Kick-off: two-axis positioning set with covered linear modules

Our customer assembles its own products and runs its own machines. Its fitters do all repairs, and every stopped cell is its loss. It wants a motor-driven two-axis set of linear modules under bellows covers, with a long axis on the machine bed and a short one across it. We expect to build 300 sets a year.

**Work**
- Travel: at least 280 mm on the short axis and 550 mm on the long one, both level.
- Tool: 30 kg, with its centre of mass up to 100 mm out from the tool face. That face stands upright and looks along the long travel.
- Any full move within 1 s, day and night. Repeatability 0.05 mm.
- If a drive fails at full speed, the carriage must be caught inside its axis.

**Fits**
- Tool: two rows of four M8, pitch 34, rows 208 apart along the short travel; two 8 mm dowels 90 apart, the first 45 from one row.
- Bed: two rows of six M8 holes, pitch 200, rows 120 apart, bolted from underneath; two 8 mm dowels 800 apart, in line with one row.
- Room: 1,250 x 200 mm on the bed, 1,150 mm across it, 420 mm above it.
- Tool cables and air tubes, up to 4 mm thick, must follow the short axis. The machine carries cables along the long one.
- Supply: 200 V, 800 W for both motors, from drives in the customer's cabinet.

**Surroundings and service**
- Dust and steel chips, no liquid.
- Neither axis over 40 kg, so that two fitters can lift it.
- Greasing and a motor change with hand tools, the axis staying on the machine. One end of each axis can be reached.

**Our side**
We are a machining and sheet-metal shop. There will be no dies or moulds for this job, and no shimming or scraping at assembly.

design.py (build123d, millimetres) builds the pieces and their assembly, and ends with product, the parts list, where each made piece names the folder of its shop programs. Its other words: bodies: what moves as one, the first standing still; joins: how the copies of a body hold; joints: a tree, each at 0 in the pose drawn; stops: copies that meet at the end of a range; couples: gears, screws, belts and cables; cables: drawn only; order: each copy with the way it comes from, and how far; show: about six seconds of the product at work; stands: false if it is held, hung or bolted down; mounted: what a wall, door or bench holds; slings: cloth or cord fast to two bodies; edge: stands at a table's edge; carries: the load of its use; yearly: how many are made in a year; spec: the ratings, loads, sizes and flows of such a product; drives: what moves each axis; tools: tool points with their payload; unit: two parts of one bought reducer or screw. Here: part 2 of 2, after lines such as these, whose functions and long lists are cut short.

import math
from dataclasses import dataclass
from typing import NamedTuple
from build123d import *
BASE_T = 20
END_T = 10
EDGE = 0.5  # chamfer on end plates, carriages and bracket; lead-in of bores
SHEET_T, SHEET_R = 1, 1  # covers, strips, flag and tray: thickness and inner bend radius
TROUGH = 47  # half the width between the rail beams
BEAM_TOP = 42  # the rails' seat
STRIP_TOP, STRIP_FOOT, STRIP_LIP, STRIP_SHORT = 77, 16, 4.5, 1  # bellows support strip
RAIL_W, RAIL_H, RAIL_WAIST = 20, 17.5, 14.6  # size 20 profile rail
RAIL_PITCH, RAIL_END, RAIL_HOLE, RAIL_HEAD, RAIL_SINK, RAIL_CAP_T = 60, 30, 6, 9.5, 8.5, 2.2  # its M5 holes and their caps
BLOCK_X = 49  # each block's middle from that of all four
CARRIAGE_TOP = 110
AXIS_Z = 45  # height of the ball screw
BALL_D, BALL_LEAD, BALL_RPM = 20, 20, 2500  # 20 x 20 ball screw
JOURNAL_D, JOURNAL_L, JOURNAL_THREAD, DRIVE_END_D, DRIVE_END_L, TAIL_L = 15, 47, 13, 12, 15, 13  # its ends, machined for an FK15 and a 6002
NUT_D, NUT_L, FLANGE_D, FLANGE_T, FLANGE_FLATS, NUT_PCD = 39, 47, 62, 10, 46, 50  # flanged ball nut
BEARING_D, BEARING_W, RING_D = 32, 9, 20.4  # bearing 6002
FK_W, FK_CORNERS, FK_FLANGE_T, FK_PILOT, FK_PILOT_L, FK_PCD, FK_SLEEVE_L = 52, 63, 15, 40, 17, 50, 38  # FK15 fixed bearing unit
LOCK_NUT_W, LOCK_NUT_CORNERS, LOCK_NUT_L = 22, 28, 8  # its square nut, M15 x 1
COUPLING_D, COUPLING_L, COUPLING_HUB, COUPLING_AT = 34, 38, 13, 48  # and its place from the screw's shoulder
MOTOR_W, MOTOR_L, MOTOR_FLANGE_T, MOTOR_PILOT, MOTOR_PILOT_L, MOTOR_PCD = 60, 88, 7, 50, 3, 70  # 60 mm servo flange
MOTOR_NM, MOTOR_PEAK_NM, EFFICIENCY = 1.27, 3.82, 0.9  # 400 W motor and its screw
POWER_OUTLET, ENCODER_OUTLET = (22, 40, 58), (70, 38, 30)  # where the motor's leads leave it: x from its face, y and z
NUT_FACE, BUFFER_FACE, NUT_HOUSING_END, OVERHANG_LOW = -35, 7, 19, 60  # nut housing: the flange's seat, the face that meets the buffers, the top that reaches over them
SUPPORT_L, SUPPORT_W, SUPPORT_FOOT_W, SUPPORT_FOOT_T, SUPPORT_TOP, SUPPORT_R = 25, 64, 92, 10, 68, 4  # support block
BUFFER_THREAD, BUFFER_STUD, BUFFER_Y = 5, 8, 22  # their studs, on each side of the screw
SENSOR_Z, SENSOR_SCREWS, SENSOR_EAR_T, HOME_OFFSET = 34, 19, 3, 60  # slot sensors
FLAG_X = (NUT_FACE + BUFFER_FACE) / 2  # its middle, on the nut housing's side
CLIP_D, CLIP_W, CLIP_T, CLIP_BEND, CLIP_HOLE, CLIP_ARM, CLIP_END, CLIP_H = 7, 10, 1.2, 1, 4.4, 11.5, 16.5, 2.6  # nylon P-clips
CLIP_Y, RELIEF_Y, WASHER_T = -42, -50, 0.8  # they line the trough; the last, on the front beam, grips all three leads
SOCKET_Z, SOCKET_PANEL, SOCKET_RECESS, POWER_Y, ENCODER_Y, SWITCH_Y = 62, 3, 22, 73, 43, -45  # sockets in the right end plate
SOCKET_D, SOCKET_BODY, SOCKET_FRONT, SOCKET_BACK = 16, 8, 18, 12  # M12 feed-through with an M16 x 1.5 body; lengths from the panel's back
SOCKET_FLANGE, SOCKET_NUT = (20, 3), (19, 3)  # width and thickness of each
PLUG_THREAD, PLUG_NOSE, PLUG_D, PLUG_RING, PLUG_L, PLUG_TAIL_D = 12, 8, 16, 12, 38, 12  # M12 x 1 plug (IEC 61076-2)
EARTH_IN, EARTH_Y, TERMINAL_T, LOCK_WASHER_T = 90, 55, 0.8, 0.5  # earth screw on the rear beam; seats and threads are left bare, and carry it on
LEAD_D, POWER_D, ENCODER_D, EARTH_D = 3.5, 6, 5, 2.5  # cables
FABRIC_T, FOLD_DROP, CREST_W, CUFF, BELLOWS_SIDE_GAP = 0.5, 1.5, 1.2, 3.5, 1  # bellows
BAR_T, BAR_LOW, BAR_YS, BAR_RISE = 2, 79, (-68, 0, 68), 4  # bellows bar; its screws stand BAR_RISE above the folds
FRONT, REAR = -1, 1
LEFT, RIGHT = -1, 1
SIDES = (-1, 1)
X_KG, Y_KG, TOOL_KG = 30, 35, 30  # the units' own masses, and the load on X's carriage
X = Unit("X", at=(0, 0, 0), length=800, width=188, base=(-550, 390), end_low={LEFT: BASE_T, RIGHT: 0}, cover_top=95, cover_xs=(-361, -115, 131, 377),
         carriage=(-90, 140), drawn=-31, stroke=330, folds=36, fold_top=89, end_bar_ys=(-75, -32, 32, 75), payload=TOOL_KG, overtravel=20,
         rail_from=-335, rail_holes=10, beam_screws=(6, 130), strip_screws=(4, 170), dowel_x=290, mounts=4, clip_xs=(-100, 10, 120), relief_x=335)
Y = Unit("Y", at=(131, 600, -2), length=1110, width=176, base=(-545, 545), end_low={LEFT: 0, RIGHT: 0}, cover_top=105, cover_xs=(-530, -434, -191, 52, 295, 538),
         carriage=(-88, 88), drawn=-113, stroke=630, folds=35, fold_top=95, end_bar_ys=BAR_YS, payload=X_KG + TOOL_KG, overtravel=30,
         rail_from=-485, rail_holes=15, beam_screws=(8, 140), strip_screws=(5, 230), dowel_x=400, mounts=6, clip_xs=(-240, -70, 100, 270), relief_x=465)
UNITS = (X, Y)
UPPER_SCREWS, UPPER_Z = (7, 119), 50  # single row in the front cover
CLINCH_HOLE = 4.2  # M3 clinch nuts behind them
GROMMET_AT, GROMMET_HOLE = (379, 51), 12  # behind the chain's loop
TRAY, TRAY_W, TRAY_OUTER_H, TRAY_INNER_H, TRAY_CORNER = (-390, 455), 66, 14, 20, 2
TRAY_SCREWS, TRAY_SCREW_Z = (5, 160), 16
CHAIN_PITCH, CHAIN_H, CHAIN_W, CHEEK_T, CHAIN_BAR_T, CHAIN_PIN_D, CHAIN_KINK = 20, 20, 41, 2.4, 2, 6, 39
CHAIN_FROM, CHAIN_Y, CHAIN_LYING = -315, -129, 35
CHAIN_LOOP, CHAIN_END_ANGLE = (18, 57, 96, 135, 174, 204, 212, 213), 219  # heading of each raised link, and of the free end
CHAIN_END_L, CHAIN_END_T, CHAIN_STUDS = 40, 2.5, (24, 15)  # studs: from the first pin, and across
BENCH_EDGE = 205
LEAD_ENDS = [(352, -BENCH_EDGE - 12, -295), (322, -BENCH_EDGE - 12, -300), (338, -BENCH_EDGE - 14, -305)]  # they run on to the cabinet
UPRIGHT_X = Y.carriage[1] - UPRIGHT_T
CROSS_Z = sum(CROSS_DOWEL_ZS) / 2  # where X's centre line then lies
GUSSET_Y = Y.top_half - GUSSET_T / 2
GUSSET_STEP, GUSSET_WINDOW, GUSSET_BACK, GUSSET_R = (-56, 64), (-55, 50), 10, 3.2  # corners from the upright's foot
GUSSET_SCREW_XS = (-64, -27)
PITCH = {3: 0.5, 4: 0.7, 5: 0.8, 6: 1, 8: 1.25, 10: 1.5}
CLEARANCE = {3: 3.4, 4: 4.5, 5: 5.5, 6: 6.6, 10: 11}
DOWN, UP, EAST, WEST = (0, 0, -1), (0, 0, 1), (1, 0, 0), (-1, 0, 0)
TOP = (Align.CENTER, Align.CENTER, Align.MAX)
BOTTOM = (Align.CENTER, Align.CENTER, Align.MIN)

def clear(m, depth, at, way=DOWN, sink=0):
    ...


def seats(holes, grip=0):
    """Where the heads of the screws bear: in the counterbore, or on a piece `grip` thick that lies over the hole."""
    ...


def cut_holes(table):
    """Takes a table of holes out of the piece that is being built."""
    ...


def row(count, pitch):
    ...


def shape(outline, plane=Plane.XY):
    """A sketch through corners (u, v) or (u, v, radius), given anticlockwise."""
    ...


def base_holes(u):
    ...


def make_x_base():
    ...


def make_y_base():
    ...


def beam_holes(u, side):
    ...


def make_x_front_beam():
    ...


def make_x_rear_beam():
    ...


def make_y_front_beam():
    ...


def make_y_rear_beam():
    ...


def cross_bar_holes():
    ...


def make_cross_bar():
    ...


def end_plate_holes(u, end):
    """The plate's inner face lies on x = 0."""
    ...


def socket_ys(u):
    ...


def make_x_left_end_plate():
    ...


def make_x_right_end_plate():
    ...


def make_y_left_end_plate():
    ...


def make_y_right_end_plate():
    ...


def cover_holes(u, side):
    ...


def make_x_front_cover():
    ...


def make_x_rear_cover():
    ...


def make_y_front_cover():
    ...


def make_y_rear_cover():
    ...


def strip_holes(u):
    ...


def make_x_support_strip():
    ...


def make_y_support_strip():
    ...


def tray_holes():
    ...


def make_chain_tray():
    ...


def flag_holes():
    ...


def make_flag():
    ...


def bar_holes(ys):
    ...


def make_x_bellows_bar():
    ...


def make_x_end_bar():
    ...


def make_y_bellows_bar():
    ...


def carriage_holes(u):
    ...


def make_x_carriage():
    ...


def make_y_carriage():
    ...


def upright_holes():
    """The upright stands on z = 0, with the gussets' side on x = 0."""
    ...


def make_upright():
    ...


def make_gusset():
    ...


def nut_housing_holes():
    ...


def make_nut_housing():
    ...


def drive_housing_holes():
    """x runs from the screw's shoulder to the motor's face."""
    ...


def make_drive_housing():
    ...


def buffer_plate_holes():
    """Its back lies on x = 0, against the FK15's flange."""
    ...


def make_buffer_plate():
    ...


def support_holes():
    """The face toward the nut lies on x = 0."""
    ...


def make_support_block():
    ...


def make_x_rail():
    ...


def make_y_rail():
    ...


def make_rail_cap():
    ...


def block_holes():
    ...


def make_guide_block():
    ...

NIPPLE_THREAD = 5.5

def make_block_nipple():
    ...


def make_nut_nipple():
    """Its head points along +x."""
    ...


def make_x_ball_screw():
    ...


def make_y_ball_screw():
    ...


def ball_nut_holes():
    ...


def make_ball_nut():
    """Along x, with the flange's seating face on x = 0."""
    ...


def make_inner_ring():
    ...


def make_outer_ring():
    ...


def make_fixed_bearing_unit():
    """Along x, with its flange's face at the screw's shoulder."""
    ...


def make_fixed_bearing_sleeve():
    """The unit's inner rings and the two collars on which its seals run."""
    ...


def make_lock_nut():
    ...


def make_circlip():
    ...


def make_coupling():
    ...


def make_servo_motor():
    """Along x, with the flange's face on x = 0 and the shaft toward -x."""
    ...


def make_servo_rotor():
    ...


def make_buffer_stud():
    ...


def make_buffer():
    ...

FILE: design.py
# ---------------------------------------------------------------- bought: bellows and chain
def bellows(u, k):
    """From x = 0 to the length of gap k: flat pleats with a stiffener under each crest, and a cuff at each end."""
    length, low, top = u.gaps[k][1] - u.gaps[k][0], STRIP_TOP, u.fold_top
    pitch = (length - 2 * CUFF) / u.folds
    crests = [CUFF + (n + 0.5) * pitch for n in range(u.folds)]
    valley = top - FOLD_DROP - math.sqrt((top - FOLD_DROP - low) ** 2 - (pitch / 2) ** 2)  # a closed fold hangs no lower than the stiffeners
    upper = [(CUFF, low + FOLD_DROP)]
    lower = [(CUFF, low)]
    for x, z in zip(crests, [valley] * (u.folds - 1) + [low]):
        upper += [(x - CREST_W / 2, top), (x + CREST_W / 2, top), (x + pitch / 2, z + FOLD_DROP)]
        lower += [(x - FABRIC_T / 2, top - FOLD_DROP), (x - FABRIC_T / 2, low), (x + FABRIC_T / 2, low), (x + FABRIC_T / 2, top - FOLD_DROP), (x + pitch / 2, z)]
    cuff = [(0, low), (0, u.bar_z + BAR_RISE), (FABRIC_T, u.bar_z + BAR_RISE), (FABRIC_T, low + FOLD_DROP)]
    outline = lower + [(length - x, z) for x, z in cuff] + upper[::-1] + cuff[::-1]
    screws = [(x, y, u.bar_z) for x, ys in zip((0, length - FABRIC_T), u.cuff_ys[2 * k:]) for y in ys]
    with BuildPart() as cover:
        extrude(shape(outline, Plane.XZ), u.wall - BELLOWS_SIDE_GAP, both=True)
        with Locations(*[(x, s * (u.top_half + 9), top) for x in (0, length) for s in SIDES]):  # the cuffs pass between the lips
            Box(2 * CUFF, 20, 20, align=BOTTOM, mode=Mode.SUBTRACT)
        cut_holes({"fixing": clear(3, FABRIC_T, screws, EAST)})
    return cover.part


def make_x_left_bellows():
    return bellows(X, 0)


def make_x_right_bellows():
    return bellows(X, 1)


def make_y_left_bellows():
    return bellows(Y, 0)


def make_y_right_bellows():
    return bellows(Y, 1)


CHAIN_INSIDE = CHAIN_W / 2 - 2 * CHEEK_T
CHAIN_RELIEF = CHAIN_H / 2 * math.tan(math.radians(CHAIN_KINK / 2)) + 0.1  # of each end, on the inside of the bend


def cheek(way, outline, inner):
    """Both cheeks of one layer: an eye about x = 0 and a plate toward `way`. Inner ones carry the pins, outer ones the holes."""
    r = CHAIN_H / 2
    with BuildPart() as plates:
        with BuildSketch(Plane.XZ.offset(CHAIN_INSIDE + (0 if inner else CHEEK_T))):
            Polygon(*[(way * x, z) for x, z in outline[::way]], align=None)
            Circle(r - 0.3)
            if outline is LINK_PLATE:
                with Locations((way * CHAIN_PITCH, 0)):
                    Circle(r - 0.1, mode=Mode.SUBTRACT)
            if not inner:
                Circle(CHAIN_PIN_D / 2 + 0.05, mode=Mode.SUBTRACT)
        extrude(amount=CHEEK_T)
        if inner:
            with Locations(Plane.XZ.offset(CHAIN_INSIDE)):
                Cylinder(CHAIN_PIN_D / 2, 2 * CHEEK_T - 0.5, align=BOTTOM)
        mirror(about=Plane.XZ)
    return plates.part


LINK_PLATE = [(0.1, -CHAIN_H / 2), (CHAIN_PITCH - 0.1, -CHAIN_H / 2), (CHAIN_PITCH - 0.1, 0), (CHAIN_PITCH - CHAIN_RELIEF, CHAIN_H / 2), (CHAIN_RELIEF, CHAIN_H / 2), (0.1, 0)]
END_PLATE = [(0.1, -CHAIN_H / 2), (CHAIN_END_L, -CHAIN_H / 2), (CHAIN_END_L, CHAIN_END_T - CHAIN_H / 2), (CHAIN_RELIEF + 2, CHAIN_H / 2), (CHAIN_RELIEF, CHAIN_H / 2), (0.1, 0)]


def chain_link():
    """Its holes lie on x = 0 and its pins a pitch further on; the chain bends toward +z."""
    r, bevel = CHAIN_H / 2, CHAIN_RELIEF * CHAIN_BAR_T / (CHAIN_H / 2)
    with BuildPart() as link:
        add(cheek(1, LINK_PLATE, inner=False))
        with Locations((CHAIN_PITCH, 0, 0)):
            add(cheek(-1, LINK_PLATE, inner=True))
        with BuildSketch(Plane.XZ):  # cross bars
            with Locations((CHAIN_PITCH / 2, CHAIN_BAR_T / 2 - r)):
                Rectangle(CHAIN_PITCH - 2 * CHAIN_RELIEF, CHAIN_BAR_T)
            with Locations((CHAIN_PITCH / 2, r - CHAIN_BAR_T / 2)):
                Trapezoid(CHAIN_PITCH - 2 * (CHAIN_RELIEF - bevel), CHAIN_BAR_T, 90 - CHAIN_KINK / 2)
        extrude(amount=CHAIN_INSIDE, both=True)
    return link.part


def chain_end(way):
    """The fixed end (-1) has pins, the free end (1) has holes."""
    inside = CHAIN_INSIDE + (CHEEK_T if way > 0 else 0)
    with BuildPart() as end:
        add(cheek(way, END_PLATE, inner=way < 0))
        with Locations((way * (CHAIN_END_L + CHAIN_H / 2 + 1) / 2, 0, -CHAIN_H / 2)):
            Box(CHAIN_END_L - CHAIN_H / 2 - 1, 2 * inside, CHAIN_END_T, align=BOTTOM)
        cut_holes({"fixing": clear(4, CHAIN_END_T, [(way * CHAIN_STUDS[0], y, -CHAIN_H / 2) for y in row(2, CHAIN_STUDS[1])], UP)})
    return end.part


def chain_places():
    """Each link, and last the free end, which rests on the lower run."""
    x, z, places = CHAIN_FROM, SHEET_T + CHAIN_H / 2, []
    for heading in (0,) * CHAIN_LYING + CHAIN_LOOP + (CHAIN_END_ANGLE,):
        places.append(Location((x, CHAIN_Y, z), (0, -heading, 0)))
        x, z = x + CHAIN_PITCH * math.cos(math.radians(heading)), z + CHAIN_PITCH * math.sin(math.radians(heading))
    return places


def make_drag_chain():
    """Bought by the length, with its end brackets."""
    *links, last = chain_places()
    link, fixed, free = chain_link(), chain_end(-1), chain_end(1)
    with BuildPart() as chain:
        add([links[0] * fixed, *[p * link for p in links], last * free])
    return chain.part


# ---------------------------------------------------------------- bought: electrics
SENSOR_LEAD = (5, 5.5, -4.7)  # where the lead leaves the body


def make_slot_sensor():
    """Its back lies on y = 0; the flag passes along x."""
    back = (Align.CENTER, Align.MIN, Align.CENTER)
    with BuildPart() as sensor:
        Box(2 * SENSOR_LEAD[0], 12, 13.4, align=back)
        with Locations((0, 5.2, 0)):
            Box(2 * SENSOR_LEAD[0], 12, 5, align=back, mode=Mode.SUBTRACT)
        with BuildSketch(Plane.XZ):
            SlotCenterToCenter(SENSOR_SCREWS, 6.4)
            with GridLocations(SENSOR_SCREWS, 1, 2, 1):
                Circle(CLEARANCE[3] / 2, mode=Mode.SUBTRACT)
        extrude(amount=-SENSOR_EAR_T)
    return sensor.part


def make_cable_clip():
    """The leads run along y above x = 0; the screw is toward +x."""
    r, bend = (CLIP_D + CLIP_T) / 2, CLIP_BEND + CLIP_T / 2  # to the middle of the band
    centre, leg = r + CLIP_T / 2, CLIP_H - CLIP_T / 2
    fall = math.degrees(math.asin((centre - leg - bend) / (r + bend)))
    x = (r + bend) * math.cos(math.radians(fall))
    with BuildPart() as clip:
        with BuildLine(Plane.XZ) as path:
            Line((CLIP_END, CLIP_T / 2), (0, CLIP_T / 2))
            CenterArc((0, centre), r, -90, -270 - fall)
            CenterArc((x, leg + bend), bend, 180 - fall, 90 + fall)
            Line((x, leg), (CLIP_END, leg))
        with BuildSketch(Plane((CLIP_END, 0, CLIP_T / 2), x_dir=(0, 1, 0), z_dir=WEST)):
            Rectangle(CLIP_W, CLIP_T)
        sweep(path=path.line)
        with Locations((CLIP_ARM, 0)):
            Cylinder(CLIP_HOLE / 2, CLIP_W, mode=Mode.SUBTRACT)
        fillet(clip.edges().filter_by(Axis.Z).group_by(Axis.X)[-1], 0.4 * CLIP_W)
    return clip.part


def make_clip_washer():
    with BuildPart() as washer:
        Cylinder(4.5, WASHER_T, align=BOTTOM)
        Hole(2.15)
    return washer.part


def make_grommet():
    with BuildPart() as grommet:
        with Locations((0, 0, 1), (0, 0, -SHEET_T - 1)):
            Cylinder(GROMMET_HOLE / 2 + 2, 2)
        fillet(grommet.edges().filter_by(GeomType.CIRCLE), 0.8)
        Cylinder(GROMMET_HOLE / 2, SHEET_T, align=TOP)
        Hole(4)
    return grommet.part


def socket(pins, pin_d, middle=False, leading=0):
    """Its flange lies under z = 0. The cabinet's cable goes on its pins at +z, and the unit's plug into its back; the first pin is `leading` longer."""
    inside, pin_circle, floor, pin_l = 9, 5.5, SOCKET_FRONT - PLUG_NOSE - 1, 5.5
    with BuildPart() as shell:  # shell, insert and pins are one solid
        Cylinder(SOCKET_D / 2, SOCKET_BODY, align=BOTTOM)
        Cylinder(PLUG_THREAD / 2, SOCKET_FRONT, align=BOTTOM)
        Cylinder(SOCKET_FLANGE[0] / 2, SOCKET_FLANGE[1], align=TOP)
        Cylinder(SOCKET_D / 2, SOCKET_BACK, align=TOP)
        with Locations((0, 0, -SOCKET_BACK)):
            Cylinder(PLUG_THREAD / 2, PLUG_NOSE + 2, align=BOTTOM, mode=Mode.SUBTRACT)
        with Locations((0, 0, floor)):
            Cylinder(inside / 2, SOCKET_FRONT, align=BOTTOM, mode=Mode.SUBTRACT)
            with Locations((-inside / 2, 0)):  # key
                Box(1.4, 1.4, PLUG_NOSE, align=BOTTOM)
            with PolarLocations(pin_circle / 2, pins):
                Cylinder(pin_d / 2, pin_l, align=BOTTOM)
            with Locations((0 if middle else pin_circle / 2, 0)):
                Cylinder(pin_d / 2, pin_l + leading, align=BOTTOM)
    return shell.part


def make_motor_socket():
    return socket(4, 1.5, leading=1.5)


def make_encoder_socket():
    return socket(7, 0.8, middle=True)


def make_sensor_socket():
    return socket(4, 1, middle=True)


def make_plug():
    """Its nose stands on z = 0, and its lead leaves at -z."""
    with BuildPart() as plug:  # body, threaded ring and keyed insert are one solid
        Cylinder(PLUG_THREAD / 2, PLUG_NOSE, align=BOTTOM)
        chamfer(plug.edges().group_by(Axis.Z)[-1], EDGE)
        Cylinder(PLUG_D / 2, PLUG_RING, align=TOP)
        with Locations((0, 0, -PLUG_RING)):
            Cone(PLUG_TAIL_D / 2, PLUG_D / 2 - 1, PLUG_L - PLUG_RING, align=TOP)
    return plug.part


def hex_nut(d, flats, height):
    with BuildPart() as nut:
        with BuildSketch():
            RegularPolygon(flats / 2, 6, major_radius=False)
            Circle(d / 2, mode=Mode.SUBTRACT)
        extrude(amount=height)
    return nut.part


def make_chain_nut():
    with BuildPart() as nut:
        add(hex_nut(4, 7, 3.2))
        Cylinder(3.3, 5, align=BOTTOM)  # collar with the nylon ring
        chamfer(nut.edges().group_by(Axis.Z)[-1], 0.5)
        Hole(2)
    return nut.part


TERMINAL_L, BARREL_D, BARREL_L = 12, 3.2, 5


def make_ring_terminal():
    with BuildPart() as terminal:
        with BuildSketch():
            Circle(4)
            Rectangle(8, 3, align=(Align.MIN, Align.CENTER))
            Circle(2.15, mode=Mode.SUBTRACT)
        extrude(amount=TERMINAL_T)
        with Locations(Location((TERMINAL_L, 0, BARREL_D / 2), (0, 90, 0))):
            Cylinder(BARREL_D / 2, BARREL_L, align=TOP)
    return terminal.part


def make_lock_washer():
    with BuildPart() as washer:
        with BuildSketch():
            Circle(4)
            Circle(2.15, mode=Mode.SUBTRACT)
            with PolarLocations(4, 8):  # gaps between the teeth
                Rectangle(2, 1.2, mode=Mode.SUBTRACT)
        extrude(amount=LOCK_WASHER_T)
    return washer.part


# ---------------------------------------------------------------- bought: fasteners
CAP_HEADS = {4: (7, 3), 5: (8.5, 4), 6: (10, 5)}  # ISO 4762: head, key
BUTTON_HEADS = {3: (5.7, 1.65, 2), 4: (7.6, 2.2, 2.5)}  # ISO 7380: head, height, key


def cap_screw(m, length):
    head, key = CAP_HEADS[m]
    with BuildPart() as screw:
        Cylinder(head / 2, m, align=BOTTOM)
        Cylinder(m / 2, length, align=TOP)
        rims = screw.edges().filter_by(GeomType.CIRCLE).sort_by(Axis.Z)
        chamfer([rims[0], rims[-1]], m / 10)
        with BuildSketch(Plane.XY.offset(m)):
            RegularPolygon(key / 2, 6, major_radius=False)
        extrude(amount=-0.55 * m, mode=Mode.SUBTRACT)
    return screw.part


def button_screw(m, length):
    head, high, key = BUTTON_HEADS[m]
    with BuildPart() as screw:
        with BuildSketch(Plane.XZ):
            with BuildLine():
                Polyline((0.68 * key, high), (0, high), (0, -length), (0.4 * m, -length), (m / 2, 0.1 * m - length), (m / 2, 0), (head / 2, 0), (head / 2, 0.15 * high))
                RadiusArc((head / 2, 0.15 * high), (0.68 * key, high), -0.6 * head)
            make_face()
        revolve(axis=Axis.Z)
        with BuildSketch(Plane.XY.offset(high)):
            RegularPolygon(key / 2, 6, major_radius=False)
        extrude(amount=-0.6 * high, mode=Mode.SUBTRACT)
    return screw.part


def pin(d, length):
    with BuildPart() as dowel:
        Cylinder(d / 2, length, align=BOTTOM)
        chamfer(dowel.edges().filter_by(GeomType.CIRCLE), d / 10)
    return dowel.part


def make_clinch_nut():
    with BuildPart() as nut:
        Cylinder(3.15, 1.5, align=BOTTOM)
        Cylinder(CLINCH_HOLE / 2, 0.9, align=TOP)
        Hole(1.5)
    return nut.part


# ---------------------------------------------------------------- where the copies stand, in their unit
ALONG = Rot(0, 90, 0)  # turns a piece's z along the unit


def on_axis(x):
    return Pos(x, 0, AXIS_Z) * ALONG


def moved(at, places):
    return [at * p for p in places]


def strip_places(u):
    return [Pos(0, -u.wall, 0), Pos(0, u.wall, 0) * Rot(0, 0, 180)]


def block_places(u):
    return [Pos(u.drawn + t * BLOCK_X, s * u.rail_y, BEAM_TOP) * Rot(0, 0, 90 - 90 * t) for t in SIDES for s in SIDES]


def nut_place(u):
    return Pos(u.drawn + NUT_FACE, 0, AXIS_Z)


def bar_places(u):
    return [Plane((gap[k] + way * FABRIC_T, 0, u.bar_z), x_dir=(0, way, 0), z_dir=(way, 0, 0)).location for gap in u.gaps for k, way in ((0, 1), (1, -1))]


def socket_place(u, y, out=0):
    return Pos(u.inner + END_T - SOCKET_PANEL + out, y, SOCKET_Z) * ALONG


def beam_seats(u, name, grip=0):
    return [p for s in SIDES for p in seats(beam_holes(u, s)[name], grip)]


def clip_seats(u, grip):
    return seats(base_holes(u)["clip screws"], grip) + seats(beam_holes(u, FRONT)["clip screw"], grip)


def earth_seats(u, grip):
    """On the rear beam, over the terminal, and outside the right end plate."""
    return seats(beam_holes(u, REAR)["earth screw"], TERMINAL_T + grip) + moved(Pos(u.inner, 0, 0), seats(end_plate_holes(u, RIGHT)["earth screw"], grip))


def buffer_places(u):
    return moved(Pos(u.support_x, 0, 0), seats(support_holes()["buffer studs"])) + moved(Pos(u.datum, 0, 0), seats(buffer_plate_holes()["buffer studs"]))


BRACKET = Pos(Y.drawn + UPRIGHT_X, 0, CARRIAGE_TOP)
TRAY_PLACE = Pos(sum(TRAY) / 2, -X.width / 2, 0)

# The pieces that both units have: for each, its places in a unit.
PLACES = {
    "Beam dowel": lambda u: seats(base_holes(u)["beam dowels"], -10),
    "Beam screw": lambda u: beam_seats(u, "fixing"),
    "Strip screw": lambda u: beam_seats(u, "strip screws", SHEET_T),
    "Rail screw": lambda u: beam_seats(u, "rail screws", RAIL_H - RAIL_SINK),
    "Rail cap": lambda u: beam_seats(u, "rail screws", RAIL_H),
    "Guide block": block_places,
    "Block nipple": lambda u: [b * seats(block_holes()["grease nipple"])[0] for b in block_places(u)],
    "Slot sensor": lambda u: [Pos(x, -TROUGH, SENSOR_Z) for x in u.sensor_xs],
    "Sensor screw": lambda u: seats(beam_holes(u, FRONT)["sensor screws"], SENSOR_EAR_T),
    "Cable clip": lambda u: [Pos(x, CLIP_Y, BASE_T) * Rot(0, 0, 90) for x in u.clip_xs] + [Pos(u.relief_x, RELIEF_Y, BEAM_TOP) * Rot(0, 0, -90)],
    "Clip washer": lambda u: clip_seats(u, CLIP_H),
    "Clip screw": lambda u: clip_seats(u, CLIP_H + WASHER_T),
    "Earth terminal": lambda u: [Pos(u.inner - EARTH_IN, EARTH_Y, BEAM_TOP)],
    "Earth washer": lambda u: earth_seats(u, 0),
    "Earth screw": lambda u: earth_seats(u, LOCK_WASHER_T),
    "Nut nipple": lambda u: [nut_place(u) * Pos(ball_nut_holes()["grease nipple"].at[0]) * Rot(0, 0, 180)],
    "Nut screw": lambda u: moved(nut_place(u), seats(ball_nut_holes()["fixing"])),
    "Nut housing": lambda u: [Pos(u.drawn, 0, 0)],
    "Nut housing dowel": lambda u: moved(Pos(u.drawn, 0, 0), seats(nut_housing_holes()["dowels"], -8)),
    "Flag": lambda u: [Pos(u.drawn + FLAG_X, 0, 0)],
    "Flag screw": lambda u: moved(Pos(u.drawn + FLAG_X, 0, 0), seats(flag_holes()["fixing"])),
    "Buffer plate": lambda u: [Pos(u.datum, 0, 0)],
    "Fixed bearing unit": lambda u: [Pos(u.datum, 0, AXIS_Z)],
    "Fixed bearing sleeve": lambda u: [on_axis(u.datum)],
    "Fixed bearing screw": lambda u: moved(Pos(u.datum, 0, 0), seats(buffer_plate_holes()["fixing"])),
    "Drive housing": lambda u: [Pos(u.datum, 0, 0)],
    "Housing dowel": lambda u: seats(base_holes(u)["drive housing dowels"], -8),
    "Housing screw": lambda u: moved(Pos(u.datum, 0, 0), seats(drive_housing_holes()["fixing"])),
    "Lock nut": lambda u: [on_axis(u.datum + FK_SLEEVE_L)],
    "Coupling": lambda u: [on_axis(u.datum + COUPLING_AT)],
    "Servo motor": lambda u: [Pos(u.motor_x, 0, AXIS_Z)],
    "Servo rotor": lambda u: [on_axis(u.motor_x)],
    "Motor screw": lambda u: moved(Pos(u.datum, 0, 0), seats(drive_housing_holes()["motor screws"], MOTOR_FLANGE_T)),
    "Floating bearing inner ring": lambda u: [on_axis(u.datum - u.thread_l - BEARING_W)],
    "Floating bearing outer ring": lambda u: [on_axis(u.datum - u.thread_l - BEARING_W)],
    "Circlip": lambda u: [on_axis(u.datum - u.thread_l - BEARING_W - 1.05)],
    "Support block": lambda u: [Pos(u.support_x, 0, 0)],
    "Support dowel": lambda u: seats(base_holes(u)["support block dowels"], -8),
    "Support screw": lambda u: seats(base_holes(u)["support block screws"], SUPPORT_FOOT_T),
    "Buffer": buffer_places,
    "Buffer stud": buffer_places,
    "Carriage screw": lambda u: moved(Pos(u.drawn, 0, 0), seats(carriage_holes(u)["block screws"]) + seats(carriage_holes(u)["nut housing screws"])),
    "Left end screw": lambda u: moved(Pos(-u.inner, 0, 0), seats(end_plate_holes(u, LEFT)["fixing"])),
    "Right end screw": lambda u: moved(Pos(u.inner, 0, 0), seats(end_plate_holes(u, RIGHT)["fixing"])),
    "Motor socket": lambda u: [socket_place(u, POWER_Y)],
    "Encoder socket": lambda u: [socket_place(u, ENCODER_Y)],
    "Socket nut": lambda u: [socket_place(u, y, SOCKET_PANEL) for y in socket_ys(u)],
    "Motor plug": lambda u: [socket_place(u, POWER_Y, -SOCKET_BACK)],
    "Encoder plug": lambda u: [socket_place(u, ENCODER_Y, -SOCKET_BACK)],
    "Bellows screw": lambda u: [p for bar, ys in zip(bar_places(u), u.cuff_ys) for p in moved(bar, seats(bar_holes(ys)["fixing"]))],
    "Front cover screw": lambda u: [p for name, h in cover_holes(u, FRONT).items() if name != "grommet" for p in seats(h)],
    "Rear cover screw": lambda u: seats(cover_holes(u, REAR)["fixing"]),
}


def each(name, piece):
    """The copies of a piece in both units, those of X first."""
    return [u.place * p * piece for u in UNITS for p in PLACES[name](u)]


if __name__ == "__main__":
    m3x6, m3x8 = button_screw(3, 6), button_screw(3, 8)
    m4x16, m5x16, m5x20, m6x25 = cap_screw(4, 16), cap_screw(5, 16), cap_screw(5, 20), cap_screw(6, 25)
    dowel5, dowel6 = pin(5, 16), pin(6, 20)
    ball_nut, plug = make_ball_nut(), make_plug()
    x_rail, y_rail, x_strip, y_strip = make_x_rail(), make_y_rail(), make_x_support_strip(), make_y_support_strip()
    x_bar, x_end_bar, y_bar, gusset = make_x_bellows_bar(), make_x_end_bar(), make_y_bellows_bar(), make_gusset()
    clinch, stud, stud_nut = make_clinch_nut(), pin(4, 10), make_chain_nut()
    m6x80, m6x60 = cap_screw(6, 80), cap_screw(6, 60)
    assembly = Compound(children=[
        X.place * make_x_base(),  # X base-1
        X.place * make_x_front_beam(),  # X front beam-1
        X.place * make_x_rear_beam(),  # X rear beam-1
        *[p * x_strip for p in strip_places(X)],  # X support strip
        *[Pos(X.rail_from + X.rail_l / 2, s * X.rail_y, BEAM_TOP) * x_rail for s in SIDES],  # X rail
        on_axis(X.datum) * make_x_ball_screw(),  # X ball screw-1
        nut_place(X) * ball_nut,  # X ball nut-1
        Pos(X.drawn, 0, 0) * make_x_carriage(),  # X carriage-1
        Pos(-X.inner, 0, 0) * make_x_left_end_plate(),  # X left end plate-1
        Pos(X.inner, 0, 0) * make_x_right_end_plate(),  # X right end plate-1
        Pos(X.gaps[0][0], 0, 0) * make_x_left_bellows(),  # X left bellows-1
        Pos(X.gaps[1][0], 0, 0) * make_x_right_bellows(),  # X right bellows-1
        *[p * x_bar for p in bar_places(X)[1:3]],  # X bellows bar
        *[p * x_end_bar for p in bar_places(X)[::3]],  # X end bar
        X.place * make_x_front_cover(),  # X front cover-1
        X.place * make_x_rear_cover(),  # X rear cover-1
        *[strip_places(X)[0] * p * clinch for p in seats(strip_holes(X)["clinch nuts"])],  # Clinch nut
        seats(cover_holes(X, FRONT)["grommet"])[0] * make_grommet(),  # Grommet-1
        TRAY_PLACE * make_chain_tray(),  # Chain tray-1
        *[TRAY_PLACE * p * m3x6 for p in seats(tray_holes()["fixing"])],  # Tray screw
        *[TRAY_PLACE * p * stud for p in seats(tray_holes()["chain studs"], -SHEET_T)],  # Chain stud
        *[TRAY_PLACE * p * stud_nut for p in seats(tray_holes()["chain studs"], CHAIN_END_T)],  # Chain nut
        X.place * make_drag_chain(),  # Drag chain-1
        Y.place * make_y_base(),  # Y base-1
        Y.place * make_y_front_beam(),  # Y front beam-1
        Y.place * make_y_rear_beam(),  # Y rear beam-1
        *[Y.place * p * y_strip for p in strip_places(Y)],  # Y support strip
        *[Y.place * Pos(Y.rail_from + Y.rail_l / 2, s * Y.rail_y, BEAM_TOP) * y_rail for s in SIDES],  # Y rail
        Y.place * on_axis(Y.datum) * make_y_ball_screw(),  # Y ball screw-1
        Y.place * nut_place(Y) * ball_nut,  # Y ball nut-1
        Y.place * Pos(Y.drawn, 0, 0) * make_y_carriage(),  # Y carriage-1
        Y.place * Pos(-Y.inner, 0, 0) * make_cross_bar(),  # Cross bar-1
        *[Y.place * Pos(-Y.inner, 0, 0) * p * m5x20 for p in seats(cross_bar_holes()["fixing"])],  # Cross bar screw
        Y.place * Pos(-Y.inner, 0, 0) * make_y_left_end_plate(),  # Y left end plate-1
        Y.place * Pos(Y.inner, 0, 0) * make_y_right_end_plate(),  # Y right end plate-1
        Y.place * socket_place(Y, SWITCH_Y) * make_sensor_socket(),  # Sensor socket-1
        Y.place * socket_place(Y, SWITCH_Y, -SOCKET_BACK) * plug,  # Sensor plug-1
        Y.place * Pos(Y.gaps[0][0], 0, 0) * make_y_left_bellows(),  # Y left bellows-1
        Y.place * Pos(Y.gaps[1][0], 0, 0) * make_y_right_bellows(),  # Y right bellows-1
        *[Y.place * p * y_bar for p in bar_places(Y)],  # Y bellows bar
        Y.place * make_y_front_cover(),  # Y front cover-1
        Y.place * make_y_rear_cover(),  # Y rear cover-1
        Y.place * BRACKET * make_upright(),  # Upright-1
        *[Y.place * BRACKET * Pos(0, s * GUSSET_Y, 0) * gusset for s in SIDES],  # Gusset
        *[Y.place * BRACKET * p * m6x25 for p in seats(upright_holes()["gusset screws"])],  # Upright screw
        *[Y.place * Pos(Y.drawn, 0, 0) * p * dowel6 for p in seats(carriage_holes(Y)["upright dowels"], -10)],  # Upright dowel
        *[Y.place * BRACKET * Pos(GUSSET_SCREW_XS[0], s * GUSSET_Y, GUSSET_STEP[1]) * m6x80 for s in SIDES],  # Outer gusset screw
        *[Y.place * BRACKET * Pos(GUSSET_SCREW_XS[1], s * GUSSET_Y, GUSSET_WINDOW[1]) * m6x60 for s in SIDES],  # Inner gusset screw
        *each("Beam dowel", dowel6),  # Beam dowel
        *each("Beam screw", m6x25),  # Beam screw
        *each("Strip screw", m3x6),  # Strip screw
        *each("Rail screw", m5x20),  # Rail screw
        *each("Rail cap", make_rail_cap()),  # Rail cap
        *each("Guide block", make_guide_block()),  # Guide block
        *each("Block nipple", make_block_nipple()),  # Block nipple
        *each("Slot sensor", make_slot_sensor()),  # Slot sensor
        *each("Sensor screw", m3x8),  # Sensor screw
        *each("Cable clip", make_cable_clip()),  # Cable clip
        *each("Clip washer", make_clip_washer()),  # Clip washer
        *each("Clip screw", button_screw(4, 10)),  # Clip screw
        *each("Earth terminal", make_ring_terminal()),  # Earth terminal
        *each("Earth washer", make_lock_washer()),  # Earth washer
        *each("Earth screw", button_screw(4, 8)),  # Earth screw
        *each("Nut nipple", make_nut_nipple()),  # Nut nipple
        *each("Nut screw", m5x20),  # Nut screw
        *each("Nut housing", make_nut_housing()),  # Nut housing
        *each("Nut housing dowel", dowel5),  # Nut housing dowel
        *each("Flag", make_flag()),  # Flag
        *each("Flag screw", m3x6),  # Flag screw
        *each("Buffer plate", make_buffer_plate()),  # Buffer plate
        *each("Fixed bearing unit", make_fixed_bearing_unit()),  # Fixed bearing unit
        *each("Fixed bearing sleeve", make_fixed_bearing_sleeve()),  # Fixed bearing sleeve
        *each("Fixed bearing screw", cap_screw(5, 30)),  # Fixed bearing screw
        *each("Drive housing", make_drive_housing()),  # Drive housing
        *each("Housing dowel", dowel5),  # Housing dowel
        *each("Housing screw", cap_screw(5, 50)),  # Housing screw
        *each("Lock nut", make_lock_nut()),  # Lock nut
        *each("Coupling", make_coupling()),  # Coupling
        *each("Servo motor", make_servo_motor()),  # Servo motor
        *each("Servo rotor", make_servo_rotor()),  # Servo rotor
        *each("Motor screw", m4x16),  # Motor screw
        *each("Floating bearing inner ring", make_inner_ring()),  # Floating bearing inner ring
        *each("Floating bearing outer ring", make_outer_ring()),  # Floating bearing outer ring
        *each("Circlip", make_circlip()),  # Circlip
        *each("Support block", make_support_block()),  # Support block
        *each("Support dowel", dowel5),  # Support dowel
        *each("Support screw", m5x20),  # Support screw
        *each("Buffer", make_buffer()),  # Buffer
        *each("Buffer stud", make_buffer_stud()),  # Buffer stud
        *each("Carriage screw", m5x20),  # Carriage screw
        *each("Left end screw", m5x16),  # Left end screw
        *each("Right end screw", m5x16),  # Right end screw
        *each("Motor socket", make_motor_socket()),  # Motor socket
        *each("Encoder socket", make_encoder_socket()),  # Encoder socket
        *each("Socket nut", hex_nut(SOCKET_D, *SOCKET_NUT)),  # Socket nut
        *each("Motor plug", plug),  # Motor plug
        *each("Encoder plug", plug),  # Encoder plug
        *each("Bellows screw", m3x8),  # Bellows screw
        *each("Front cover screw", m3x6),  # Front cover screw
        *each("Rear cover screw", m3x6),  # Rear cover screw
    ])


# ---------------------------------------------------------------- the product
def ids(u, *names):
    """The names of a unit's copies of pieces in PLACES."""
    before = UNITS[:UNITS.index(u)]
    return [f"{n}-{sum(len(PLACES[n](v)) for v in before) + k + 1}" for n in names for k in range(len(PLACES[n](u)))]


def own(u, name, count=1):
    """The names of the copies of a piece that only this unit has."""
    return some(f"{u.name} {name}", count)


def some(name, count):
    return [f"{name}-{k + 1}" for k in range(count)]


def spot(u, x, y, z):
    return [round(v, 3) for v in (u.place * Pos(x, y, z)).position]


def way(u, x, y, z):
    return [round(v, 6) for v in (Rot(0, 0, u.at[2]) * Pos(x, y, z)).position]


def made(name, material, finish, **more):
    return {name: {"folder": name.lower().replace(" ", "_"), "material": material, "finish": finish, **more}}


def bought(name, material, finish, grams, **more):
    return {"bought": name, "material": material, "finish": finish, "grams": grams, **more}


def thread(male, d, pitch, start, end):
    return {"male": male, "d": d, "pitch": pitch, "from": list(start), "to": list(end)}


def threads(table):
    return [thread(False, h.d, PITCH[h.d], p, Vector(p) + Vector(h.way) * h.depth) for h in table.values() if h.kind == "tap" for p in h.at]


def screws(standard, *names, finish="blackened steel"):
    return {n: {"bought": standard, "finish": finish} for n in names}


ALUMINIUM, SHEET_ALUMINIUM, STAINLESS = "aluminium 6061-T6", "aluminium 5052-H32", "stainless steel 304"
CLEAR, GREY, BLACK, BRUSHED = "aluminium", "#7d8185 anodised", "#232427 anodised", "stainless steel"
MOTOR = "AC servo motor 400 W, 200 V, 60 mm flange, 1.27 N m, 3000 rpm, 2.4 A, rotor 0.5 kg cm2, with 17 bit encoder"
FK15 = "fixed bearing unit FK15: matched and preloaded pair of 7002 angular contact ball bearings, greased for life, sealed on both sides"
FLOATING = "deep groove ball bearing 6002-2RS, sealed, 15 x 32 x 9"
BUFFER = "polyurethane rubber buffer with stud 20 x 25, 90 Shore A, M5 x 8"
POWER_CODE, ENCODER_CODE, SWITCH_CODE = "S-coded, 3 pins and leading earth, 630 V, 12 A", "A-coded, 8 pins, shielded, 30 V, 2 A", "A-coded, 5 pins, 60 V, 4 A"


def nipple(form, grams):
    return bought(f"grease nipple M6, DIN 71412 {form}", "zinc steel", "zinc steel", grams, threads=[thread(True, 6, 1, (0, 0, -NIPPLE_THREAD), (0, 0, 0))])


def unit_pieces(u):
    n, screw = u.name, f"ball screw and nut {BALL_D} x {BALL_LEAD}, C7, thread {u.thread_l:g} long, 11.1 kN, journals 15, h5 and k5"
    pleats = bought(f"flat pleated bellows {2 * (u.wall - BELLOWS_SIDE_GAP):g} x {u.fold_top - STRIP_TOP:g}, {u.folds} folds, coated fabric with PVC stiffeners",
                    "fabric", "#1b1b1e plastic", round(9 * (u.fold_top - STRIP_TOP)), flexible=True)
    pieces = {
        f"{n} rail": bought(f"profile rail 20, {u.rail_l:g} long", "bearing steel", "ground steel", round(2.21 * u.rail_l)),
        f"{n} ball screw": bought(screw, "bearing steel", "bright steel", round(2.26 * u.thread_l + 90), threads=[
            thread(True, BALL_D, BALL_LEAD, (0, 0, -u.thread_l), (0, 0, 0)), thread(True, JOURNAL_D, 1, (0, 0, JOURNAL_L - JOURNAL_THREAD), (0, 0, JOURNAL_L))]),
        f"{n} ball nut": bought(screw, "bearing steel", "grey steel", 382, threads=[thread(False, BALL_D, BALL_LEAD, (-FLANGE_T, 0, 0), (NUT_L - FLANGE_T, 0, 0)), *threads(ball_nut_holes())]),
        f"{n} left bellows": pleats,
        f"{n} right bellows": pleats,
        **made(f"{n} bellows bar", SHEET_ALUMINIUM, BLACK),
    }
    for names, material, finish in (
        (["base"], ALUMINIUM, GREY if u is X else CLEAR),
        (["front beam", "rear beam"], ALUMINIUM, CLEAR),
        (["carriage", "left end plate", "right end plate"], ALUMINIUM, BLACK),
        (["front cover", "rear cover", "support strip"], STAINLESS, BRUSHED),
    ):
        for name in names:
            pieces.update(made(f"{n} {name}", material, finish))
    return pieces


def panel_socket(code):
    return bought(f"keyed feed-through panel socket M12, {code}", "brass", "nickel", 24, threads=[
        thread(True, SOCKET_D, 1.5, (0, 0, 0), (0, 0, SOCKET_BODY)), thread(False, PLUG_THREAD, 1, (0, 0, -SOCKET_BACK), (0, 0, PLUG_NOSE + 2 - SOCKET_BACK))])


def cable_plug(code):
    return bought(f"keyed cable plug M12 with crimp contacts and gland, {code}", "PA6", "black plastic", 15, threads=[thread(True, PLUG_THREAD, 1, (0, 0, 0), (0, 0, PLUG_NOSE))])


PIECES = {
    **unit_pieces(X), **unit_pieces(Y),
    **made("Nut housing", ALUMINIUM, BLACK), **made("Drive housing", ALUMINIUM, BLACK), **made("Buffer plate", ALUMINIUM, BLACK),

    **made("Support block", ALUMINIUM, BLACK), **made("Cross bar", ALUMINIUM, CLEAR), **made("Upright", ALUMINIUM, BLACK), **made("Gusset", ALUMINIUM, BLACK),
    **made("Flag", STAINLESS, BRUSHED), **made("Chain tray", STAINLESS, BRUSHED), **made("X end bar", SHEET_ALUMINIUM, BLACK),
    "Guide block": bought("profile rail carriage 20, standard, 17.8 kN", "bearing steel", "ground steel", 300, threads=threads(block_holes())),
    "Rail cap": bought("rail hole cap C5", "acetal (POM)", "green plastic", 0.2),
    "Block nipple": nipple("A, straight", 3),
    "Nut nipple": nipple("C, 90 degrees", 8.3),
    "Servo motor": bought(MOTOR, "aluminium", "black paint", 850),
    "Servo rotor": bought(MOTOR, "steel", "bright steel", 390),
    "Coupling": bought("diaphragm coupling 34 x 38 with clamp hubs, bores 12 and 14, 5 N m", "aluminium", "aluminium", 75),
    "Fixed bearing unit": bought(FK15, "steel", "blackened steel", 340),
    "Fixed bearing sleeve": bought(FK15, "bearing steel", "ground steel", 42),
    "Floating bearing inner ring": bought(FLOATING, "bearing steel", "ground steel", 9),
    "Floating bearing outer ring": bought(FLOATING, "bearing steel", "ground steel", 22),
    "Lock nut": bought("square lock nut M15x1 for an FK15, self-locking", "steel", "blackened steel", 18, threads=[thread(False, JOURNAL_D, 1, (0, 0, 0), (0, 0, LOCK_NUT_L))]),
    "Circlip": bought("shaft circlip DIN 471 15 x 1, groove 14.3 x 1.1", "spring steel", "blackened spring steel", 0.7, flexible=True),
    "Buffer": bought(BUFFER, "polyurethane rubber", "black rubber", 6.8),
    "Buffer stud": bought(BUFFER, "zinc steel", "zinc steel", 4.2, threads=[thread(True, BUFFER_THREAD, PITCH[BUFFER_THREAD], (0, 0, 0), (0, 0, -BUFFER_STUD))]),
    "Drag chain": bought("drag chain 15 x 30, pitch 20, R30, 43 links, with end brackets", "PA6-GF30", "#232326 plastic", 270),
    "Slot sensor": bought("slot photo sensor 24 V 15 mA, PNP, 5 mm slot, with lead", "PBT", "black plastic", 3),
    "Cable clip": bought("nylon P-clip 7 mm, 10 wide, M4, black", "pa6", "black plastic", 0.7, flexible=True),
    "Clip washer": {"bought": "ISO7089 M4"},
    "Grommet": bought("rubber grommet for a 12 mm hole, 12 x 8, 1 mm panel", "rubber", "black rubber", 0.9, flexible=True),
    "Earth terminal": bought("bare earth ring terminal M4, DIN 46234 4-1, 0.5 to 1 mm2", "copper", "tin", 0.7),
    "Earth washer": bought("toothed lock washer M4, DIN 6797 A", "spring steel", "zinc steel", 0.1),
    "Motor socket": panel_socket(POWER_CODE), "Motor plug": cable_plug(POWER_CODE),
    "Encoder socket": panel_socket(ENCODER_CODE), "Encoder plug": cable_plug(ENCODER_CODE),
    "Sensor socket": panel_socket(SWITCH_CODE), "Sensor plug": cable_plug(SWITCH_CODE),
    "Socket nut": bought("hex panel nut M16x1.5", "brass", "nickel", 2.8, threads=[thread(False, SOCKET_D, 1.5, (0, 0, 0), (0, 0, SOCKET_NUT[1]))]),
    "Clinch nut": {"bought": "CLINCH M3"},  # nuts and studs are of the hardened grade that is sold for stainless sheet
    "Chain stud": {"bought": "STUD M4x10"},
    "Chain nut": {"bought": "ISO10511 M4"},
    **screws("ISO2338 5x16", "Nut housing dowel", "Housing dowel", "Support dowel", finish="ground steel"),
    **screws("ISO2338 6x20", "Beam dowel", "Upright dowel", finish="ground steel"),
    # Screws and buffer studs go in with a medium threadlocker, except for the earth screws and the bellows screws, which come out for greasing.
    **screws("ISO7380 M3x6", "Strip screw", "Flag screw", "Tray screw", "Front cover screw", "Rear cover screw"),
    **screws("ISO7380 M3x8", "Sensor screw", "Bellows screw", finish="zinc steel"),
    **screws("ISO7380 M4x8", "Earth screw", finish="zinc steel"),
    **screws("ISO7380 M4x10", "Clip screw", finish="zinc steel"),
    **screws("ISO4762 M4x16", "Motor screw"),
    **screws("ISO4762 M5x16", "Left end screw", "Right end screw"),
    **screws("ISO4762 M5x20", "Rail screw", "Carriage screw", "Nut screw", "Support screw", "Cross bar screw"),
    **screws("ISO4762 M5x30", "Fixed bearing screw"),
    **screws("ISO4762 M5x50", "Housing screw"),
    **screws("ISO4762 M6x25", "Beam screw", "Upright screw"),
    **screws("ISO4762 M6x60", "Inner gusset screw"),
    **screws("ISO4762 M6x80", "Outer gusset screw"),
}
BRACKET_COPIES = ["Upright-1", *some("Gusset", 2), *some("Upright screw", 4), *some("Upright dowel", 2), *some("Outer gusset screw", 2), *some("Inner gusset screw", 2)]
NEWTONS_PER_NM = 2 * math.pi * EFFICIENCY * 1000 / BALL_LEAD


def cuffs(u):
    """The bar and the screws of each of the bellows' four cuffs, from the left."""
    bars = own(u, "bellows bar", 4) if u is Y else ["X end bar-1", *own(u, "bellows bar", 2), "X end bar-2"]
    screws = iter(ids(u, "Bellows screw"))
    return [[bar, *[next(screws) for _ in ys]] for bar, ys in zip(bars, u.cuff_ys)]


def unit_bodies(u):
    carried = ids(u, "Guide block", "Block nipple", "Nut nipple", "Nut screw", "Nut housing", "Nut housing dowel", "Flag", "Flag screw", "Carriage screw")
    carried += own(u, "carriage") + own(u, "ball nut") + cuffs(u)[1] + cuffs(u)[2] + BRACKET_COPIES * (u is Y)
    turning = own(u, "ball screw") + ids(u, "Fixed bearing sleeve", "Floating bearing inner ring", "Circlip", "Lock nut", "Coupling", "Servo rotor")
    return {f"{u.name} carriage": carried, f"{u.name} screw": turning}


def unit_joins(u):
    (plate,), (screw,), (coupling,) = own(u, "base"), own(u, "ball screw"), ids(u, "Coupling")
    rails = [r for r in own(u, "rail", 2) for _ in u.rail_xs]
    return [
        *[[dowel, plate, "press"] for dowel in ids(u, "Beam dowel", "Housing dowel", "Support dowel")],
        *[[dowel, *ids(u, "Nut housing"), "press"] for dowel in ids(u, "Nut housing dowel")],
        *[[cap, bar, "press"] for cap, bar in zip(ids(u, "Rail cap"), rails)],
        [*ids(u, "Floating bearing inner ring"), screw, "press"],
        [coupling, screw, "clamp"],
        [coupling, *ids(u, "Servo rotor"), "clamp"],
    ]


def unit_joints(u):
    along = {"on": "frame", "axis": way(u, 1, 0, 0)}
    return [
        {"name": u.name, "type": "slide", "moves": f"{u.name} carriage", "at": spot(u, u.drawn, 0, AXIS_Z), "range": [u.left_stop - u.drawn, u.right_stop - u.drawn], **along},
        {"name": f"{u.name} screw", "type": "hinge", "moves": f"{u.name} screw", "at": spot(u, u.datum, 0, AXIS_Z), **along},
    ]


def unit_stops(u):
    buffers = ids(u, "Buffer")
    return [
        {"joint": u.name, "at": u.left_stop - u.drawn, "between": [*own(u, "ball nut"), buffers[0]]},
        {"joint": u.name, "at": u.right_stop - u.drawn, "between": [*ids(u, "Nut housing"), buffers[2]]},
    ]


def unit_order(u):
    def put(copies, side=UP, travel=120):
        return {"put": copies, "from": way(u, *side), "travel": travel}

    def lower(copies, travel):
        """Down into the trough, and then along it to the right."""
        return {"put": copies, "path": [way(u, -travel, 0, 0), way(u, 0, 0, CARRIAGE_TOP)]}

    def group(name, *steps):
        return {"group": f"{u.name} {name}", "steps": list(steps)}

    def grouped(name):
        return [f"@{u.name} {name}"]

    front, rear, run = (0, -1, 0), (0, 1, 0), u.thread_l + 100
    bars, bar_screws = [cuff[0] for cuff in cuffs(u)], [cuff[1:] for cuff in cuffs(u)]
    earth_washers, earth_screws = ids(u, "Earth washer"), ids(u, "Earth screw")
    buffers = list(zip(ids(u, "Buffer"), ids(u, "Buffer stud")))
    blocks, nipples, strips = ids(u, "Guide block"), ids(u, "Block nipple"), own(u, "support strip", 2)
    return [
        put(own(u, "base")),
        put(ids(u, "Beam dowel", "Housing dowel", "Support dowel")),
        group("front beam", {"put": own(u, "front beam")}, put(ids(u, "Slot sensor"), rear, 30), put(ids(u, "Sensor screw"), rear, 30)),
        put(grouped("front beam")),
        put(own(u, "rear beam")),
        put(ids(u, "Beam screw")),
        put(ids(u, "Cable clip")),
        put(ids(u, "Clip washer")),
        put(ids(u, "Clip screw")),
        *([group("front strip", {"put": strips[:1]}, put(some("Clinch nut", UPPER_SCREWS[0]), rear, 30)), put(grouped("front strip")), put(strips[1:])] if u is X else
          [put(["Cross bar-1"]), put(some("Cross bar screw", 2)), put(strips)]),
        put(ids(u, "Strip screw")),
        put(own(u, "rail", 2)),
        put(ids(u, "Rail screw")),
        put(ids(u, "Rail cap")),
        group(
            "drive",
            {"put": own(u, "ball screw") + own(u, "ball nut")},
            put(ids(u, "Nut nipple"), UP, 30),
            put(ids(u, "Nut housing"), EAST, run),
            put(ids(u, "Nut housing dowel"), UP, 30),
            put(ids(u, "Flag"), front, 30),
            put(ids(u, "Flag screw"), front, 30),
            put(ids(u, "Buffer plate"), EAST),
            put(ids(u, "Fixed bearing unit", "Fixed bearing sleeve"), EAST),
            put(ids(u, "Lock nut"), EAST),
            put(ids(u, "Drive housing"), EAST),
            put(ids(u, "Fixed bearing screw"), WEST, 40),
            put(ids(u, "Coupling"), EAST),
            put(ids(u, "Servo motor", "Servo rotor"), EAST),
            put(ids(u, "Motor screw"), EAST),
            put(ids(u, "Support block"), WEST, 60),
            put(ids(u, "Floating bearing inner ring", "Floating bearing outer ring"), WEST, 40),
            put(ids(u, "Circlip"), WEST, 40),
            *[put(list(pair), side, 30) for pair, side in zip(buffers, (EAST, EAST, WEST, WEST))],
        ),
        put(grouped("drive")),
        put(ids(u, "Housing screw", "Support screw")),
        put(blocks[2:], WEST, u.length),
        put(blocks[:2], WEST, u.length),
        put(nipples[:2], WEST, 30),
        put(nipples[2:], EAST, 30),
        put(own(u, "carriage")),
        put(ids(u, "Carriage screw")),
        lower(ids(u, "Nut screw"), 75),
        put(own(u, "left end plate"), WEST, 40),
        put(ids(u, "Left end screw"), WEST, 40),
        group(
            "right end",
            {"put": own(u, "right end plate")},
            put(ids(u, "Motor socket", "Encoder socket") + ["Sensor socket-1"] * (u is Y), WEST, 40),
            put(ids(u, "Socket nut") + earth_washers[1:], EAST, 30),
            put(earth_screws[1:], EAST, 30),
        ),
        put(grouped("right end"), EAST, 40),
        put(ids(u, "Right end screw"), EAST, 40),
        lower(ids(u, "Motor plug", "Encoder plug") + ["Sensor plug-1"] * (u is Y), PLUG_NOSE + 2),
        put(ids(u, "Earth terminal")),
        put(earth_washers[:1]),
        put(earth_screws[:1]),
        put(own(u, "left bellows") + own(u, "right bellows")),
        put(bars),
        put(bar_screws[0] + bar_screws[2], EAST, 20),
        put(bar_screws[1] + bar_screws[3], WEST, 20),
        *([group("front cover", {"put": own(u, "front cover")}, put(["Grommet-1"], front, 20)), put(grouped("front cover"), front, 60)] if u is X else
          [put(own(u, "front cover"), front, 60)]),
        put(ids(u, "Front cover screw"), front, 30),
        put(own(u, "rear cover"), rear, 60),
        put(ids(u, "Rear cover screw"), rear, 30),
        *([
            group("tray", {"put": ["Chain tray-1"]}, put(some("Chain stud", 2), DOWN, 20)),
            put(grouped("tray"), front, 60),
            put(some("Tray screw", TRAY_SCREWS[0]), front, 30),
            put(["Drag chain-1"]),
            put(some("Chain nut", 2)),
        ] if u is X else [
            put(some("Upright dowel", 2)),
            put(["Upright-1"]),
            put(some("Gusset", 2), WEST),
            put(some("Upright screw", 4), EAST, 40),
            put(some("Outer gusset screw", 2) + some("Inner gusset screw", 2), UP, 220),
        ]),
    ]


def cable(u, d, *points, finish="black rubber"):
    return {"d": d, "finish": finish, "through": [["frame", spot(u, *at), way(u, *heading)] for at, heading in points]}


def plug_tail(u):
    return u.inner + END_T - SOCKET_PANEL - SOCKET_BACK - PLUG_L


def sensor_lead(u, k):
    """From sensor k along the foot of the front beam and up through the last clip; then to Y's plug, or out through X's grommet and the chain's loop."""
    x, relief = u.sensor_xs[k] + SENSOR_LEAD[0], u.relief_x
    dy, dz = ((LEAD_D / 2, -0.9), (-LEAD_D / 2, -0.9), (0, 1.9))[k]  # its place in the bundle
    y, z = CLIP_Y + dy, CLIP_T + CLIP_D / 2 + dz
    points = [((x, SENSOR_LEAD[1] - TROUGH, SENSOR_Z + SENSOR_LEAD[2]), EAST), ((x + 30, y, BASE_T + z), EAST), ((relief - 65, y, BASE_T + z), EAST),
              ((relief - 30, y, BEAM_TOP + z), EAST), *[((relief + t * CLIP_W / 2, RELIEF_Y + dy, BEAM_TOP + z), EAST) for t in SIDES]]
    if u is Y:
        return cable(u, LEAD_D, *points, ((plug_tail(u), SWITCH_Y + dy, SOCKET_Z + dz), EAST))
    gx, gz, out = GROMMET_AT[0] + dy, GROMMET_AT[1] + dz, (0, -1, 0)
    fan = GROMMET_AT[0] + (3, -9, -4)[k]
    points += [((gx, 10 - u.wall, gz), out), ((gx, -u.width / 2 - 6, gz), out),
               ((fan, CHAIN_Y - CHAIN_W / 2, 33), (-0.1, -1, -0.5)), ((fan - 10, 20 - BENCH_EDGE, 10), (-0.3, -1, -0.35)),
               ((fan - 18, -BENCH_EDGE - 14, -25), (-0.1, 0, -1)), (LEAD_ENDS[k], DOWN)]
    return cable(u, LEAD_D, *points)


def unit_cables(u):
    """The encoder's lead turns back in a loop, so that both of the motor's plugs can be drawn before the end plate comes off."""
    tail, (px, py, pz), (ex, ey, ez) = plug_tail(u), POWER_OUTLET, ENCODER_OUTLET
    loop = (tail - (SOCKET_Z - ez) / 2, (ey + ENCODER_Y) / 2, (SOCKET_Z + ez) / 2)
    return [
        cable(u, POWER_D, ((u.motor_x + px, py, pz), (0, 1, 0)), ((tail, POWER_Y, SOCKET_Z), EAST)),
        cable(u, ENCODER_D, ((u.motor_x + ex, ey, ez), WEST), ((tail, ey, ez), WEST), (loop, UP), ((tail, ENCODER_Y, SOCKET_Z), EAST)),
        cable(u, EARTH_D, ((u.inner - EARTH_IN + TERMINAL_L, EARTH_Y, BEAM_TOP + BARREL_D / 2), EAST), ((tail, POWER_Y, SOCKET_Z - (POWER_D + EARTH_D) / 2), EAST), finish="green plastic"),
        *[sensor_lead(u, k) for k in range(len(u.sensor_xs))],
    ]


def to(u, share):
    """The joint's value at that share of the working stroke."""
    return u.left_stop + u.overtravel + share * u.stroke - u.drawn


product = {
    "name": "Bellows-covered ball screw linear modules, X and Y",
    "yearly": 300,
    "pieces": PIECES,
    "bodies": {"frame": [], **unit_bodies(X), **unit_bodies(Y)},
    "joins": [
        *unit_joins(X), *unit_joins(Y),
        *[[nut, "X support strip-1", "press"] for nut in some("Clinch nut", UPPER_SCREWS[0])],
        *[[stud, "Chain tray-1", "press"] for stud in some("Chain stud", 2)],
        *[[dowel, "Y carriage-1", "press"] for dowel in some("Upright dowel", 2)],
    ],
    "joints": unit_joints(X) + unit_joints(Y),
    "stops": unit_stops(X) + unit_stops(Y),
    "couples": [{"follows": f"{u.name} screw", "drive": u.name, "ratio": -360 / BALL_LEAD, "between": own(u, "ball screw") + own(u, "ball nut"), "unit": True} for u in UNITS],
    "drives": [{"joint": u.name, "by": ids(u, "Servo motor", "Servo rotor"), "rated": round(MOTOR_NM * NEWTONS_PER_NM), "peak": round(MOTOR_PEAK_NM * NEWTONS_PER_NM),
                "speed": BALL_RPM * BALL_LEAD // 60, "brake": False} for u in UNITS],
    "tools": [
        {"on": "X carriage-1", "at": spot(X, X.drawn + sum(X.carriage) / 2, 0, CARRIAGE_TOP), "payload_kg": X.payload},
        {"on": "Upright-1", "at": spot(Y, Y.drawn + Y.carriage[1], 0, CARRIAGE_TOP + CROSS_Z), "payload_kg": Y.payload},
    ],
    # None comes taut or solid: X's hold 750 of fabric for gaps of 88 to 462, and Y's 1150 for gaps of 84 to 830.
    "slings": [[*own(u, f"{end} bellows"), "frame", f"{u.name} carriage"] for u in UNITS for end in ("left", "right")],
    # Supply, from the control cabinet, for each unit:
    #   motor, 200 V three-phase, 2.4 A (7.2 A peak): 400 W servo drive - S-coded M12 socket and plug (630 V, 12 A) - 4 x 0.75 mm2 lead - motor
    #   earth: that socket's leading contact - motor frame, and green wire - earth screw on the rear beam; the machine's own earth wire - earth screw outside the right end plate
    #   encoder, 5 V 0.15 A: the drive's encoder input - 8-pin M12 socket and plug - shielded lead - the motor's rear cap
    #   sensors, 24 V 3 x 15 mA: the drive's negative limit, home and positive limit inputs - X: three flying leads, Y: 5-pin M12 socket and plug - 3-core leads
    # Both axes are level, so there is no holding brake, and no fan. Each drive guards its motor against overload.
    # The stop button makes a category 1 stop (IEC 60204-1): the drives brake at peak torque, within 0.07 s, and the safety relay opens their safe torque off after 0.2 s.
    # On an alarm or a loss of power each drive's dynamic brake shorts its motor's windings; should that fail too, the buffers take the loaded carriage at full speed.
    "cables": unit_cables(X) + unit_cables(Y),
    "order": unit_order(X) + unit_order(Y),
    "show": [
        {"move": {"X": to(X, 1), "Y": to(Y, 0)}, "seconds": 1.3},
        {"move": {"X": to(X, 0), "Y": to(Y, 1)}, "seconds": 2.2},
        {"move": {"X": to(X, 0.75), "Y": to(Y, 0.6)}, "seconds": 1.3},
        {"move": {"X": 0, "Y": 0}, "seconds": 1.2},
    ],
    "carries": [
        {"on": ["X carriage-1"], "newtons": 10 * X.payload},
        {"on": ["X carriage-1"], "newtons": 10 * X.payload, "way": [0, 1, 0]},  # as the load acts when X lies on its side
        {"on": ["Upright-1"], "newtons": 10 * Y.payload},
    ],
    "stands": False,
    "mounted": ["X base-1", "Y base-1"],
    "edge": [0, -1, BENCH_EDGE],
    "spec": {"grams": 1000 * (X_KG + Y_KG), "volts": 200, "watts": 800},  # the mass is an estimate
}
